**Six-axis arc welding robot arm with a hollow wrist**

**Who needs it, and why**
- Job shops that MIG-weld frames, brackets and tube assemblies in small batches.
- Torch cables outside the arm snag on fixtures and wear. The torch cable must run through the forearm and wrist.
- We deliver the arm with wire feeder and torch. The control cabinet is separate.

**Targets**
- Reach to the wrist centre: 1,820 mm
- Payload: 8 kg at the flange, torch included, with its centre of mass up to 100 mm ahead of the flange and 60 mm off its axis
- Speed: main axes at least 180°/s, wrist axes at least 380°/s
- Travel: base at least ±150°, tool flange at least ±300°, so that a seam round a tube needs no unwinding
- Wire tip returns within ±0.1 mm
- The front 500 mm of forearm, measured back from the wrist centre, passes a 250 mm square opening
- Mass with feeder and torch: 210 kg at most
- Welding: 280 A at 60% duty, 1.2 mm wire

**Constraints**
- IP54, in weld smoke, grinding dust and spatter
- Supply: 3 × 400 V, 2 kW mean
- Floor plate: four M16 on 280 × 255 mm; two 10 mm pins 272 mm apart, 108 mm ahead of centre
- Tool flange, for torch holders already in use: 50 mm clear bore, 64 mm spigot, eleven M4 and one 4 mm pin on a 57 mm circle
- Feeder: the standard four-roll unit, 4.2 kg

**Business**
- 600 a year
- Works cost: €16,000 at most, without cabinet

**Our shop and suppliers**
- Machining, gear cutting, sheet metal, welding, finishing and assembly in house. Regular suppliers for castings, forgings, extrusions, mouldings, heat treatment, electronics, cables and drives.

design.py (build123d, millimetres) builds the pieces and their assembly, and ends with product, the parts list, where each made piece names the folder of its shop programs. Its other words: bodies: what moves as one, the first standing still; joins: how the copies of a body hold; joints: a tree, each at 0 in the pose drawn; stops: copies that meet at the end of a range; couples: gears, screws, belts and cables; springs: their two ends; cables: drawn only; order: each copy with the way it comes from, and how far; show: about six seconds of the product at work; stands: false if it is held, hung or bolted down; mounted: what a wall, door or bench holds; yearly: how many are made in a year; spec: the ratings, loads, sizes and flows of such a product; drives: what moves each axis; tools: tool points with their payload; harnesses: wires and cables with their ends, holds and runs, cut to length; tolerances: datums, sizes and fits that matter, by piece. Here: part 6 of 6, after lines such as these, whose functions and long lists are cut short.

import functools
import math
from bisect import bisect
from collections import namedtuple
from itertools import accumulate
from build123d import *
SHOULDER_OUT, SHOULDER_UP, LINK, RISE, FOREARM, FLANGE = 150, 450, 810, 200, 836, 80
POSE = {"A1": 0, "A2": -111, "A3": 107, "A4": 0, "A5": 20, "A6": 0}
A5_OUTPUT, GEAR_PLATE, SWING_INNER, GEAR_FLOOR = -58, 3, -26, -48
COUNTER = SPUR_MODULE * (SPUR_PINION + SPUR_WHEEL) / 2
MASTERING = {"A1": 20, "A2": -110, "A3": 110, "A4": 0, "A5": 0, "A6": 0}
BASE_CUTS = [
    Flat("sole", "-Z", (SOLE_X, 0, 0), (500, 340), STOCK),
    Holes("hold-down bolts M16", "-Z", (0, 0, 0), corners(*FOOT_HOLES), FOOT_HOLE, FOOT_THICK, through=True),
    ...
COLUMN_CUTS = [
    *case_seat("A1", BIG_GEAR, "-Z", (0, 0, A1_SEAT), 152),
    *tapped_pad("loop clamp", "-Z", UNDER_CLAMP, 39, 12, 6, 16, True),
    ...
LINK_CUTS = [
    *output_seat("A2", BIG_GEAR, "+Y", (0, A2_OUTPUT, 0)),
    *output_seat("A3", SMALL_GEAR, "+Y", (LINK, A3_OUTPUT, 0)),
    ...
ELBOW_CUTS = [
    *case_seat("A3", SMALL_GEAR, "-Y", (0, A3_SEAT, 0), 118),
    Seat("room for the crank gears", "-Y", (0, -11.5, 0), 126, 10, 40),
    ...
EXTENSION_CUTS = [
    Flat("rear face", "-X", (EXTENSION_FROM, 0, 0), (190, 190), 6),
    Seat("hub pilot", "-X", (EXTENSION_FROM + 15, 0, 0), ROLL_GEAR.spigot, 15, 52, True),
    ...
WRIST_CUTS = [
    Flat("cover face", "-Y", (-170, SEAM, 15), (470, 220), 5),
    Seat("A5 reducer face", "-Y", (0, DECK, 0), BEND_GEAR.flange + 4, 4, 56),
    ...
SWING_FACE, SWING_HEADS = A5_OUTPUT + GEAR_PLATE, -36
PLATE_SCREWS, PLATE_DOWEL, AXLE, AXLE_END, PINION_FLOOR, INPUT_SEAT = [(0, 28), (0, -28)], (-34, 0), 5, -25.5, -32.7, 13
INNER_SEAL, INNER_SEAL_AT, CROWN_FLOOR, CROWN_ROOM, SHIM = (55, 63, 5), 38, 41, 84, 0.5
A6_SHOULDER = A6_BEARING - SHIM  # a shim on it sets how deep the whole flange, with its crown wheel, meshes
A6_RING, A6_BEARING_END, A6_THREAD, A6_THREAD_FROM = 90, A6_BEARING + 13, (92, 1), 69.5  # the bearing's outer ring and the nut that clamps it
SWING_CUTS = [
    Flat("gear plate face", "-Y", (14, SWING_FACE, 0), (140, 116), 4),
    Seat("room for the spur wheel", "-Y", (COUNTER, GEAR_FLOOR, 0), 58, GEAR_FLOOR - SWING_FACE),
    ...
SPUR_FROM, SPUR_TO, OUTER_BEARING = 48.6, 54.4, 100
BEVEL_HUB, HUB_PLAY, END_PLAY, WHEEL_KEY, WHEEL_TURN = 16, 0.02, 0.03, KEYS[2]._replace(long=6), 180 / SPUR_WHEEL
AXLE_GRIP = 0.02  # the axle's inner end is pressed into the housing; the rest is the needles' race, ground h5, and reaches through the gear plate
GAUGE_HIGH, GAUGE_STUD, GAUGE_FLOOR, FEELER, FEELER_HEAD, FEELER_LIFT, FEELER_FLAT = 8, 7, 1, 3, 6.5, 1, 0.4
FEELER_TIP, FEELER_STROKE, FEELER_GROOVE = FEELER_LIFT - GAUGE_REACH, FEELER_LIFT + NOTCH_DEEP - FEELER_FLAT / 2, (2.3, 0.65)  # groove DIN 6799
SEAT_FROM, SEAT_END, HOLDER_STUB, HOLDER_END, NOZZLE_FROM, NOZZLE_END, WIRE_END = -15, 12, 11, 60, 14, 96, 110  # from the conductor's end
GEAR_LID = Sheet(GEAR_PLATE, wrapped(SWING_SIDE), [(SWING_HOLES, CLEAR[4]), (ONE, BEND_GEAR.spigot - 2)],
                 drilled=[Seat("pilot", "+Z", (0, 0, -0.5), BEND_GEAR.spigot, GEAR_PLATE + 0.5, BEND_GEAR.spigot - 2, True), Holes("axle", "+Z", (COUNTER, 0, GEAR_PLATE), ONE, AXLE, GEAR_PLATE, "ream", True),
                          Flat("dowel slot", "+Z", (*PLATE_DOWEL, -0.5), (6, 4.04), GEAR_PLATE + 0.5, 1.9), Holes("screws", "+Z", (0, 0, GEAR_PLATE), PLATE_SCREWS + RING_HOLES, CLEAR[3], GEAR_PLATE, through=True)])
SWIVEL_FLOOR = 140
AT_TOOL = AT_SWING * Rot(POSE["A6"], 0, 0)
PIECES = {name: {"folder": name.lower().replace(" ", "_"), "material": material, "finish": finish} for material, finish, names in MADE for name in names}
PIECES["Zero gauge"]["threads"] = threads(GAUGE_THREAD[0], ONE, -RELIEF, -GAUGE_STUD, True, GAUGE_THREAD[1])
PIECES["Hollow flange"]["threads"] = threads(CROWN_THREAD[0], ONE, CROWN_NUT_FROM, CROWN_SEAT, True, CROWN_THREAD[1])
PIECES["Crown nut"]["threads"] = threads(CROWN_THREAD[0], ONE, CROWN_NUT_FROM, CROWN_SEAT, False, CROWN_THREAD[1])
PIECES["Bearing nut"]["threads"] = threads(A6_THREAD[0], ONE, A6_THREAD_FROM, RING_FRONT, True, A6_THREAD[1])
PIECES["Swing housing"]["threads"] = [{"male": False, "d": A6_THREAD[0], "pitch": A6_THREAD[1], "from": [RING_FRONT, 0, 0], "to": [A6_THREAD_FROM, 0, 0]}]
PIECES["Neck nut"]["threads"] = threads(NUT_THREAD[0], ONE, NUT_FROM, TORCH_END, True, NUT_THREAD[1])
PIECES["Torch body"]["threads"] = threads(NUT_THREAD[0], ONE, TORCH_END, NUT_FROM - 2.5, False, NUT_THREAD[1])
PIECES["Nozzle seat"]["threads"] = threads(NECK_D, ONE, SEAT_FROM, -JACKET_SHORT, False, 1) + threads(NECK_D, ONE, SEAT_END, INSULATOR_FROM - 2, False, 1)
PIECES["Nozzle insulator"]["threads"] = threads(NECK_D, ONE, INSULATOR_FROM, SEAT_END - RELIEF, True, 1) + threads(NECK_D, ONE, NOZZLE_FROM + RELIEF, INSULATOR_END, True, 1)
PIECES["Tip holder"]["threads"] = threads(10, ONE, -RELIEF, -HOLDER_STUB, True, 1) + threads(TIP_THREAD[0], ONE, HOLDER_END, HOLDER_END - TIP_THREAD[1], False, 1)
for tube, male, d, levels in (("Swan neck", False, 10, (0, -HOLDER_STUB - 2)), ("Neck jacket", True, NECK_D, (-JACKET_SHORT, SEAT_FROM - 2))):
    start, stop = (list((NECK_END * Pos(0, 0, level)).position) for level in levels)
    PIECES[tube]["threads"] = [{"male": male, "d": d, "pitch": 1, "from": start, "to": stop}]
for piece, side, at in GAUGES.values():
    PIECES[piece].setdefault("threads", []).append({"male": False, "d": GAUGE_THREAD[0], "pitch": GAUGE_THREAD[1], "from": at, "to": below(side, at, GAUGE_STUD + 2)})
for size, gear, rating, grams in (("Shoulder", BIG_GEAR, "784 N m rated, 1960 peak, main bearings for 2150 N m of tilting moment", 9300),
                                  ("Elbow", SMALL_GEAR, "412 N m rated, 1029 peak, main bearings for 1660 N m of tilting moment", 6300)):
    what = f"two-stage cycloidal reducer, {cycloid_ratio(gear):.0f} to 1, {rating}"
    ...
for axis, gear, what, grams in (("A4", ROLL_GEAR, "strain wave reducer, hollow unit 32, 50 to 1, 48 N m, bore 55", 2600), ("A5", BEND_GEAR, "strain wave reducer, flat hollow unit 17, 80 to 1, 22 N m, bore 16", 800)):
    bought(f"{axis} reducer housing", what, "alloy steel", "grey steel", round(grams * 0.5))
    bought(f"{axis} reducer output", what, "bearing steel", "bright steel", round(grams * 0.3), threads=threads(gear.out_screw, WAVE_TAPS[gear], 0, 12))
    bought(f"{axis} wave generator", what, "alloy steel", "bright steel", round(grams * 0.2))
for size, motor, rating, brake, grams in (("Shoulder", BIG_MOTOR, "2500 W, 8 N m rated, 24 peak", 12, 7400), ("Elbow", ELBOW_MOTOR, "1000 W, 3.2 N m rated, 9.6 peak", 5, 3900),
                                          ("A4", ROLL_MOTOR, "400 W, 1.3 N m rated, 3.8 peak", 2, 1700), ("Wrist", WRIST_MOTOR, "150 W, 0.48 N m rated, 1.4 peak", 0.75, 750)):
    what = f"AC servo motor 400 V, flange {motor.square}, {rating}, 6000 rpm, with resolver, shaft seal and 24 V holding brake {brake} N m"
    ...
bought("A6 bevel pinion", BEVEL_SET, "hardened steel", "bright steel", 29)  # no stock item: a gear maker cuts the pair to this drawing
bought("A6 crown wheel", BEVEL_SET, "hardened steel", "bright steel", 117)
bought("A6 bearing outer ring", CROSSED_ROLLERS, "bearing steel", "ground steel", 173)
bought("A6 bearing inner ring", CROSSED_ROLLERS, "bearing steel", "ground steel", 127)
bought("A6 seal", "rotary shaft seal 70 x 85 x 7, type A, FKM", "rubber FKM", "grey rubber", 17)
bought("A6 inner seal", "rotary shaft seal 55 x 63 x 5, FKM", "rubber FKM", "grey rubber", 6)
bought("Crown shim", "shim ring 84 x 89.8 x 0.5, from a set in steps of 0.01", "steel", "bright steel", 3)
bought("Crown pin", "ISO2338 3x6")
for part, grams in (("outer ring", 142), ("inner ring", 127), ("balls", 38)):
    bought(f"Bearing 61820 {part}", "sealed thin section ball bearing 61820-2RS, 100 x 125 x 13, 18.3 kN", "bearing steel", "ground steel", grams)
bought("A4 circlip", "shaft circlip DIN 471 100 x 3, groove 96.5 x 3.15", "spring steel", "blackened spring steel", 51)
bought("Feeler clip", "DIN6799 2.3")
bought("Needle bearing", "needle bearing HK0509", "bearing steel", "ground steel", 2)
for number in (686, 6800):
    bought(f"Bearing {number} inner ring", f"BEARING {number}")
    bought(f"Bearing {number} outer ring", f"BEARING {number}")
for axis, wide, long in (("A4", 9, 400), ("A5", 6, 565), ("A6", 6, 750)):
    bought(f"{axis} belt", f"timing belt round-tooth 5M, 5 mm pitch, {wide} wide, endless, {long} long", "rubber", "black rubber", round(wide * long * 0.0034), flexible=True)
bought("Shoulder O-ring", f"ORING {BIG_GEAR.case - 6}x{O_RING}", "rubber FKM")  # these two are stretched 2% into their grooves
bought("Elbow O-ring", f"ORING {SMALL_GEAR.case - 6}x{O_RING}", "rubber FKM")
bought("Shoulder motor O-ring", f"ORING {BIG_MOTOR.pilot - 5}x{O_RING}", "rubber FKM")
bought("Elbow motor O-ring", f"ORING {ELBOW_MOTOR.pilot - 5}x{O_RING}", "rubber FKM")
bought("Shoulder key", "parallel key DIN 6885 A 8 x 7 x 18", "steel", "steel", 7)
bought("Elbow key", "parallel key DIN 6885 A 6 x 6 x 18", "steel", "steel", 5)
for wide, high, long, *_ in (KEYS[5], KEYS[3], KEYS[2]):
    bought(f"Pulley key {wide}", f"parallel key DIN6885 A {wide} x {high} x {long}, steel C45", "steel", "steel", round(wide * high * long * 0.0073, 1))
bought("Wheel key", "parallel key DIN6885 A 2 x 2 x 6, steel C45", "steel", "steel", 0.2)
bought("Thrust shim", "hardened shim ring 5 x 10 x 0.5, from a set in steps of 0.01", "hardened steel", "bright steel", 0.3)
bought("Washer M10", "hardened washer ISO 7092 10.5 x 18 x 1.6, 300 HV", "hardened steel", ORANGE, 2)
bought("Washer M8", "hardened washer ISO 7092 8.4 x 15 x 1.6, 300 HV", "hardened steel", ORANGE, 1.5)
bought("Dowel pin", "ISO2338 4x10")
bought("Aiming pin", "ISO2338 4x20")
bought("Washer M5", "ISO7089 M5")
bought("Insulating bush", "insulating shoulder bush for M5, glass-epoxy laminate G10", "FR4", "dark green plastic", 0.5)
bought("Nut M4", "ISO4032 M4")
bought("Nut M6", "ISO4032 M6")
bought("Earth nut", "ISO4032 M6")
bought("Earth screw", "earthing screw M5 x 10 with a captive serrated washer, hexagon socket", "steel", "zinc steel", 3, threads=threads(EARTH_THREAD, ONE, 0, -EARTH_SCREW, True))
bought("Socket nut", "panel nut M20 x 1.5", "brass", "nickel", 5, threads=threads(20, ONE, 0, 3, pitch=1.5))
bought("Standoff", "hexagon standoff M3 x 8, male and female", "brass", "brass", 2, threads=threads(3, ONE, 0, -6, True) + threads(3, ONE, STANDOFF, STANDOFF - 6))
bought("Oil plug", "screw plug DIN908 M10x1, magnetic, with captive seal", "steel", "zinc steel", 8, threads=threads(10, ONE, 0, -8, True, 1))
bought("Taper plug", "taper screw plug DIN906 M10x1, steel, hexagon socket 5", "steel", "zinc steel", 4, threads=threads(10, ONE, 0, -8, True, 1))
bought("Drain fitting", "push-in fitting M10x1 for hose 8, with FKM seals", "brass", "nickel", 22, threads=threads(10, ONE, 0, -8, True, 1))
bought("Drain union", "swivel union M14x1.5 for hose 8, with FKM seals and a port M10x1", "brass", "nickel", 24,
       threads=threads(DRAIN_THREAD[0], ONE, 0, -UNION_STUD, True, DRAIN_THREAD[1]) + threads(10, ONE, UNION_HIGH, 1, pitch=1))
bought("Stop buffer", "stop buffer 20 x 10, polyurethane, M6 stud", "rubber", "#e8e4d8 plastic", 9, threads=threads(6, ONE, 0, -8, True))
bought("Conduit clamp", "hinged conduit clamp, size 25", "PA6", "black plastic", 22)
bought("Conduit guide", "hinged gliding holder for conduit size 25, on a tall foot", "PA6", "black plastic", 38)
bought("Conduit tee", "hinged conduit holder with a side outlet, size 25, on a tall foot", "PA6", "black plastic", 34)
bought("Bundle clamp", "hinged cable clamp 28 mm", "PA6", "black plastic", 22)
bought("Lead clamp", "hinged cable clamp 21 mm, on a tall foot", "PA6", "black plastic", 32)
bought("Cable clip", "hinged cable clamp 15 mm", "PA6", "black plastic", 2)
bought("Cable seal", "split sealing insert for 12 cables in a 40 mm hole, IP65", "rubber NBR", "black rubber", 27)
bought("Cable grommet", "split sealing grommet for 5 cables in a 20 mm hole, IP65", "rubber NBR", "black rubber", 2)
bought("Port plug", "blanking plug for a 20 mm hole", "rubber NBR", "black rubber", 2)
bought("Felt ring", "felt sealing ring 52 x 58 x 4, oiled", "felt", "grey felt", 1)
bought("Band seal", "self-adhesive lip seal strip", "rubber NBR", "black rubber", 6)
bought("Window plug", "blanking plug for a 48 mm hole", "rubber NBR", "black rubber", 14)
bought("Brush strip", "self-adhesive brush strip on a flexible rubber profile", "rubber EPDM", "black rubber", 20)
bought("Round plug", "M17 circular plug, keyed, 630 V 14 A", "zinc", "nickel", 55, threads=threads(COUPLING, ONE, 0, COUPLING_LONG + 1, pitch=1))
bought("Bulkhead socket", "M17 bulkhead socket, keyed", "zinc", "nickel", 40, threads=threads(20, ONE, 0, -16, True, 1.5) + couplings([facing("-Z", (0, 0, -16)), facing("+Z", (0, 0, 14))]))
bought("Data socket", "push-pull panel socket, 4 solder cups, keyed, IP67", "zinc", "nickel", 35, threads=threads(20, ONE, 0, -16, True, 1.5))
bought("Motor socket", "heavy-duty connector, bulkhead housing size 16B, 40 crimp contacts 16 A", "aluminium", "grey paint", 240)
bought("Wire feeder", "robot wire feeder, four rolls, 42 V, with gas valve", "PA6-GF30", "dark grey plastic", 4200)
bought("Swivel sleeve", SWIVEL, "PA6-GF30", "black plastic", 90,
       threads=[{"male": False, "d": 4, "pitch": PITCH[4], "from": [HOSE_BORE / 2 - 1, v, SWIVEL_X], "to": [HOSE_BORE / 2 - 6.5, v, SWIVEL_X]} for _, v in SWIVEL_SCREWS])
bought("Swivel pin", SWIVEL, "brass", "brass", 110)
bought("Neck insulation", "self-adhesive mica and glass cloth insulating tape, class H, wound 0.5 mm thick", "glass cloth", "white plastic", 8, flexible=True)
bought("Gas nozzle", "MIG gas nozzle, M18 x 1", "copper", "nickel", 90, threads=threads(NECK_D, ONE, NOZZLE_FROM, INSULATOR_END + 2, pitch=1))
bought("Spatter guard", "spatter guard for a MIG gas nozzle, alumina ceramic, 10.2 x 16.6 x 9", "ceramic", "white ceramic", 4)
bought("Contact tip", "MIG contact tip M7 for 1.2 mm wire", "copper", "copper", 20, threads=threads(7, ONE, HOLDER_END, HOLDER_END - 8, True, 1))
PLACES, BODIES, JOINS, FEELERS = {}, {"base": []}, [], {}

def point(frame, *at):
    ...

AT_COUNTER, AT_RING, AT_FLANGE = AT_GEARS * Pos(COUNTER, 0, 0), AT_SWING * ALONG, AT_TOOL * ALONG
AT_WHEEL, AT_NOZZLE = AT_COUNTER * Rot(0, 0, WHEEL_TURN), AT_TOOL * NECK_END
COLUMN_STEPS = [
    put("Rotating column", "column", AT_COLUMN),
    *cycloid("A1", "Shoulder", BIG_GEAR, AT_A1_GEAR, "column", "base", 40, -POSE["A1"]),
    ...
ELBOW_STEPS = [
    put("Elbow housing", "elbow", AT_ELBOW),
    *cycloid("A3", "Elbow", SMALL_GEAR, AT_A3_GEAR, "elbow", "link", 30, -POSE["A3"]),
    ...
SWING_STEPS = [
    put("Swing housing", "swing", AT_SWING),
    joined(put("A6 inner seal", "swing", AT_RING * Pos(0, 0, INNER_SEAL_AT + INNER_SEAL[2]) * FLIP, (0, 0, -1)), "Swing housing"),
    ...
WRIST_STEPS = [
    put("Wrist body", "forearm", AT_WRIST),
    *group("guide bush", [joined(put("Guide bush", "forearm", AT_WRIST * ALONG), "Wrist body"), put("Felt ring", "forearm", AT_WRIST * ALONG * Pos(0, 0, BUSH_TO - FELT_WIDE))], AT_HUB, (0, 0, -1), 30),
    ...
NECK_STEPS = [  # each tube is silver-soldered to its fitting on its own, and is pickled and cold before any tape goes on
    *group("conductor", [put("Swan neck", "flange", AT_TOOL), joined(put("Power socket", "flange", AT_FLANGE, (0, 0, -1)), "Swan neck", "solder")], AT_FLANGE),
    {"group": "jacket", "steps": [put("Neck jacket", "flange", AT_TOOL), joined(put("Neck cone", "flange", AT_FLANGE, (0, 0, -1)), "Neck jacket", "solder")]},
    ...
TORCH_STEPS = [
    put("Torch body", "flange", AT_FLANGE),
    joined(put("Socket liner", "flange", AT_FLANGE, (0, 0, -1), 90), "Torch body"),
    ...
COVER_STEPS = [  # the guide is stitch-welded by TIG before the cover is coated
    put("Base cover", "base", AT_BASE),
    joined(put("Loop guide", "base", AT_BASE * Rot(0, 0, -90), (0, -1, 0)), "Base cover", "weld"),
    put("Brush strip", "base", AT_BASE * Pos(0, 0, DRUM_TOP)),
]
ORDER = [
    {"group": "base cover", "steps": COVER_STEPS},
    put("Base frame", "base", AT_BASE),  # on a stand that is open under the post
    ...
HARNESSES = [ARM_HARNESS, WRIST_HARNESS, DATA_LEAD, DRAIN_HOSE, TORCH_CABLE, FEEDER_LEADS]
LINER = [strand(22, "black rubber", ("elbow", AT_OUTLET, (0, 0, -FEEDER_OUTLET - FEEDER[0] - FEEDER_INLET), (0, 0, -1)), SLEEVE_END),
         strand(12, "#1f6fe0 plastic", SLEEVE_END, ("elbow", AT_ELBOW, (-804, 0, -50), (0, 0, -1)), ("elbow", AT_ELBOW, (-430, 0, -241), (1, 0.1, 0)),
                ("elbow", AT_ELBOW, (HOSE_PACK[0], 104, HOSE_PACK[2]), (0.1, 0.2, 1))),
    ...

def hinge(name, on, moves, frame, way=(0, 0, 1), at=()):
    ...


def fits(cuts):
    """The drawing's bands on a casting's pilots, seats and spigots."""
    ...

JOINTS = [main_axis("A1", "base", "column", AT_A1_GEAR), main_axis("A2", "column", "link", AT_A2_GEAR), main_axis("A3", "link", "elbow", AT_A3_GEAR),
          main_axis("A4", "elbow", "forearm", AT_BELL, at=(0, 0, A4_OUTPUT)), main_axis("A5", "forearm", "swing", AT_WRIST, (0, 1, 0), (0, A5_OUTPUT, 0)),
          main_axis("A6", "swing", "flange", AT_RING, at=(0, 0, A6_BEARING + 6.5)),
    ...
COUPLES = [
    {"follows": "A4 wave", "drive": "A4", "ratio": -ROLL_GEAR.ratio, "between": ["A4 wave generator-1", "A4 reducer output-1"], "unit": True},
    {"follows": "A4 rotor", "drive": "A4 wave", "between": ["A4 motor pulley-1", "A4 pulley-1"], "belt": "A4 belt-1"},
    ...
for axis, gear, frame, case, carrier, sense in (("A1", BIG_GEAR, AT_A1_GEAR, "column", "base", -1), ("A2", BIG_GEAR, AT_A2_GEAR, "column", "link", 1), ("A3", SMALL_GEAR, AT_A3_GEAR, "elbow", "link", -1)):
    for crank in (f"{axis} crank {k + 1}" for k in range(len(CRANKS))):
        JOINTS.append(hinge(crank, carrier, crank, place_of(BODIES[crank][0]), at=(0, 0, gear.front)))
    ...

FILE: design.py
NOTCHED = {"A1": "Base frame-1", "A2": "Link arm-1", "A3": "Link arm-1", "A4": "A4 hub-1", "A5": "Notch ring-1", "A6": "A6 crown wheel-1"}
STOPS, SPRINGS = [], []
for k, (axis, (carrier, frame)) in enumerate(FEELERS.items(), 1):
    feeler = f"{axis} feeler"
    JOINTS.append({**hinge(feeler, carrier, feeler, frame, (0, 0, -1)), "type": "slide", "range": [0, FEELER_STROKE], "after": {axis: MASTERING[axis] - POSE[axis]}})
    STOPS += [{"joint": feeler, "at": 0, "between": [f"Feeler clip-{k}", f"Zero gauge-{k}"]}, {"joint": feeler, "at": FEELER_STROKE, "between": [f"Feeler pin-{k}", NOTCHED[axis]]}]
    SPRINGS.append({"copy": f"Gauge spring-{k}", "from": [carrier, point(frame, 0, 0, GAUGE_FLOOR)], "to": [feeler, point(frame, 0, 0, FEELER_HEAD)]})

# Dowels and the needle cups are drawn at their nominal size, without the oversize that their standards give them
JOINS += [["Guide tube-1", "Guide flange-1", "glue"], ["Brush strip-1", "Base cover-1", "glue"], ["Window plug-1", "Arm extension-1", "press"], ["Counter axle-1", "Swing housing-1", "press"],
          ["Needle bearing-1", "A6 bevel pinion-1", "press"], ["Needle bearing-2", "A6 bevel pinion-1", "press"],
          ["Bearing 686 inner ring-1", "A6 input shaft-1", "press"],
          ["Bearing 6800 outer ring-1", "A5 wave generator-1", "press"],
          ["Swivel pin-1", "Power socket-1", "press"],
          ["Neck jacket-1", "Neck insulation-1", "crimp"],  # it is the common bend that locks them
          ["Neck insulation-1", "Swan neck-1", "glue"]]

SEAM_PATH = [(-15, 30, -3, 5, 34, -18), (0, 27, 0, 0, 33, 0), (15, 30, -3, -5, 34, 18)]
RING_PATH = [(22, 28, -1, 10, 36, -42), (25, 19, 9, 15, 48, -100), (19, 11, 16, 5, 60, -162), (11, 14, 13, -10, 56, -226), (9, 24, 4, -15, 43, -284), (15, 30, -3, -5, 34, -342)]
WELD_CYCLE = [(SEAM_PATH[0], 1, False), *((pose, 0.7, True) for pose in SEAM_PATH[1:]), *((pose, 0.4, True) for pose in RING_PATH), ((0,) * len(POSE), 1.2, False)]

TOLERANCES = {name: {"general": "ISO 2768-mK", "features": fits(cuts)} for name, cuts in (("Base frame", BASE_CUTS), ("Rotating column", COLUMN_CUTS), ("Link arm", LINK_CUTS),
              ("Elbow housing", ELBOW_CUTS), ("Arm extension", EXTENSION_CUTS), ("Wrist body", WRIST_CUTS), ("Swing housing", SWING_CUTS))}
TOLERANCES["Swing housing"]["datums"] = [(-38, SWING_FACE, 8), (0, GEAR_FLOOR + 2, 0)]
TOLERANCES["Swing housing"]["features"][0]["size"] = "H6"  # the 686 slides in, and its play counts in the spur pair's backlash
TOLERANCES["Swing housing"]["features"][1]["position"] = 0.04  # the flange's axis meets the counter axle's; this set-up is probed from the datums

TOLERANCES["Swing housing"]["features"] += [{"at": (COUNTER, PINION_FLOOR + 2, 0), "d": AXLE, "size": "H7", "position": 0.03},  # the centres of A6's spur pair
                                            {"at": (A6_SHOULDER, 0, -(CROWN_ROOM + A6_RING) / 4), "place": 0.05}]  # within the crown shims' range
TOLERANCES["Gear plate"] = {"general": "ISO 2768-mK", "datums": [(COUNTER, 20, 0), (0, 0, 1)],
                            "features": [*fits(GEAR_LID.drilled), {"at": (COUNTER, 0, GEAR_PLATE / 2), "d": AXLE, "size": "H7", "position": 0.03}]}
TOLERANCES["Counter axle"] = {"general": "ISO 2768-mK", "features": [{"at": (0, 0, SPUR_FROM), "d": AXLE, "size": "h5", "ra": 0.2}, {"at": (0, 0, 3 - AXLE_END), "d": AXLE + AXLE_GRIP, "size": "js5"}]}
TOLERANCES["A6 spur wheel"] = {"general": "ISO 2768-mK", "features": [{"at": (0, 0, SPUR_TO - 3), "d": BEVEL_HUB, "size": "H6"}]}

product = {
    "name": "Six-axis arc welding robot arm with hollow wrist",
    "yearly": 600,
    "pieces": PIECES,
    "bodies": BODIES,
    "joins": JOINS,
    "joints": JOINTS,
    "couples": COUPLES,
    "stops": STOPS,
    "springs": SPRINGS,
    "drives": [
        {"joint": "A1", "by": ["Shoulder motor stator-1", "Shoulder motor rotor-1"], "rated": 780, "peak": 1950, "speed": 220, "brake": True},
        {"joint": "A2", "by": ["Shoulder motor stator-2", "Shoulder motor rotor-2"], "rated": 780, "peak": 1950, "speed": 210, "brake": True},
        {"joint": "A3", "by": ["Elbow motor stator-1", "Elbow motor rotor-1"], "rated": 260, "peak": 780, "speed": 270, "brake": True},
        {"joint": "A4", "by": ["A4 motor stator-1", "A4 motor rotor-1"], "rated": 48, "peak": 105, "speed": 430, "brake": True},
        {"joint": "A5", "by": ["Wrist motor stator-1", "Wrist motor rotor-1"], "rated": 22, "peak": 43, "speed": 430, "brake": True},
        {"joint": "A6", "by": ["Wrist motor stator-2", "Wrist motor rotor-2"], "rated": 10, "peak": 20, "speed": 630, "brake": True, "with": "A5"},
    ],
    "tools": [{"on": "Hollow flange-1", "at": point(AT_TOOL, FLANGE, 0, 0), "payload_kg": 8}],
    # Supplies, all from the control cabinet, which stands apart on 3 x 400 V, 2 kW mean
    #   Six servo stages on a 560 V link, through X30 (contacts of 16 A). Each is set to the amps that give its gearing's rated and peak torque, which is less than its motor could take.
    #   The motors of A1 and A2 are wound for 1.1 N m/A, those of A3 and A4 for 1.05 and those of A5 and A6 for 0.96, so that their back-EMF stays below the stages' 396 V at each axis's top speed.
    #   Amps without end / for seconds, the gearing's efficiency, and the screened cable:
    #     A1, A2  6.9 / 17.2  85%  6 x 1.0 mm2       A3  2.95 / 8.8  85%  6 x 0.5 mm2       A4  0.76 / 1.67  75%  6 x 0.34 mm2
    #     A5  0.41 / 0.8  70%       A6  0.24 / 0.48  90%       both by 9 x 0.34 mm2 to the coupler on the elbow, then by 6 x 0.25 mm2 each
    #   Five brake outputs, 24 V, 2 A each, through X30 on two cores of each motor's cable. A brake takes 0.7 A; A5 and A6 share one output. Without current the springs brake.
    #   24 V, 0.3 A for the resolver board, through X31 and the data lead to J7; the board makes its own lower rails.
    # Each motor's resolver and winding sensor reach the board's inputs J1 to J6 by an 8 x 0.14 mm2 screened cable; the board answers on RS-485 through X31.
    # The stop buttons are on the pendant and the cell's fence: their two channels take the torque off all stages and drop the brake outputs in the cabinet.
    # The cabinet's stages limit these currents, and its 24 V outputs are fused. The arm has no fan: the motors cool through their frames and the castings.
    # Each motor cable has an earth core. The connector plate has an M6 earth stud, and is left bare under that and under its own screws.
    # From that stud a protective conductor of 6 mm2 runs to the column and on to the elbow, and from there one of 4 mm2 each to the link and the wrist, so that no bearing carries a fault.
    # The welding set feeds the wire feeder by the feeder leads: 42 V, 5 A for its motor and gas valve, and 280 A at 28 V and 60% duty for the arc, which the torch cable takes on.
    "harnesses": HARNESSES,
    "cables": LINER,
    "order": ORDER,
    "show": [{"move": dict(zip(POSE, angles)), "seconds": seconds, "steady": welding} for angles, seconds, welding in WELD_CYCLE],
    "stands": False,
    "mounted": ["Base frame-1"],
    "tolerances": TOLERANCES,
    # A1 to A3 run in oil, A4 to A6 in grease. Covers without a gasket are bedded on liquid sealant. None of these is drawn
    # The base's loop room is open and drained: it holds only jacketed cables, and a wall with a cable seal parts it from the junction box.
    "spec": {"grams": 182000, "volts": 400, "watts": 2000, "ip": 54,
             "flows": [{"of": "argon", "bar": 0.2, "in": point(AT_FLANGE, 0, 0, SWIVEL_FLOOR + 2), "out": point(AT_NOZZLE, 5.8, 0, NOZZLE_END - 3), "bore": 2}]},
}
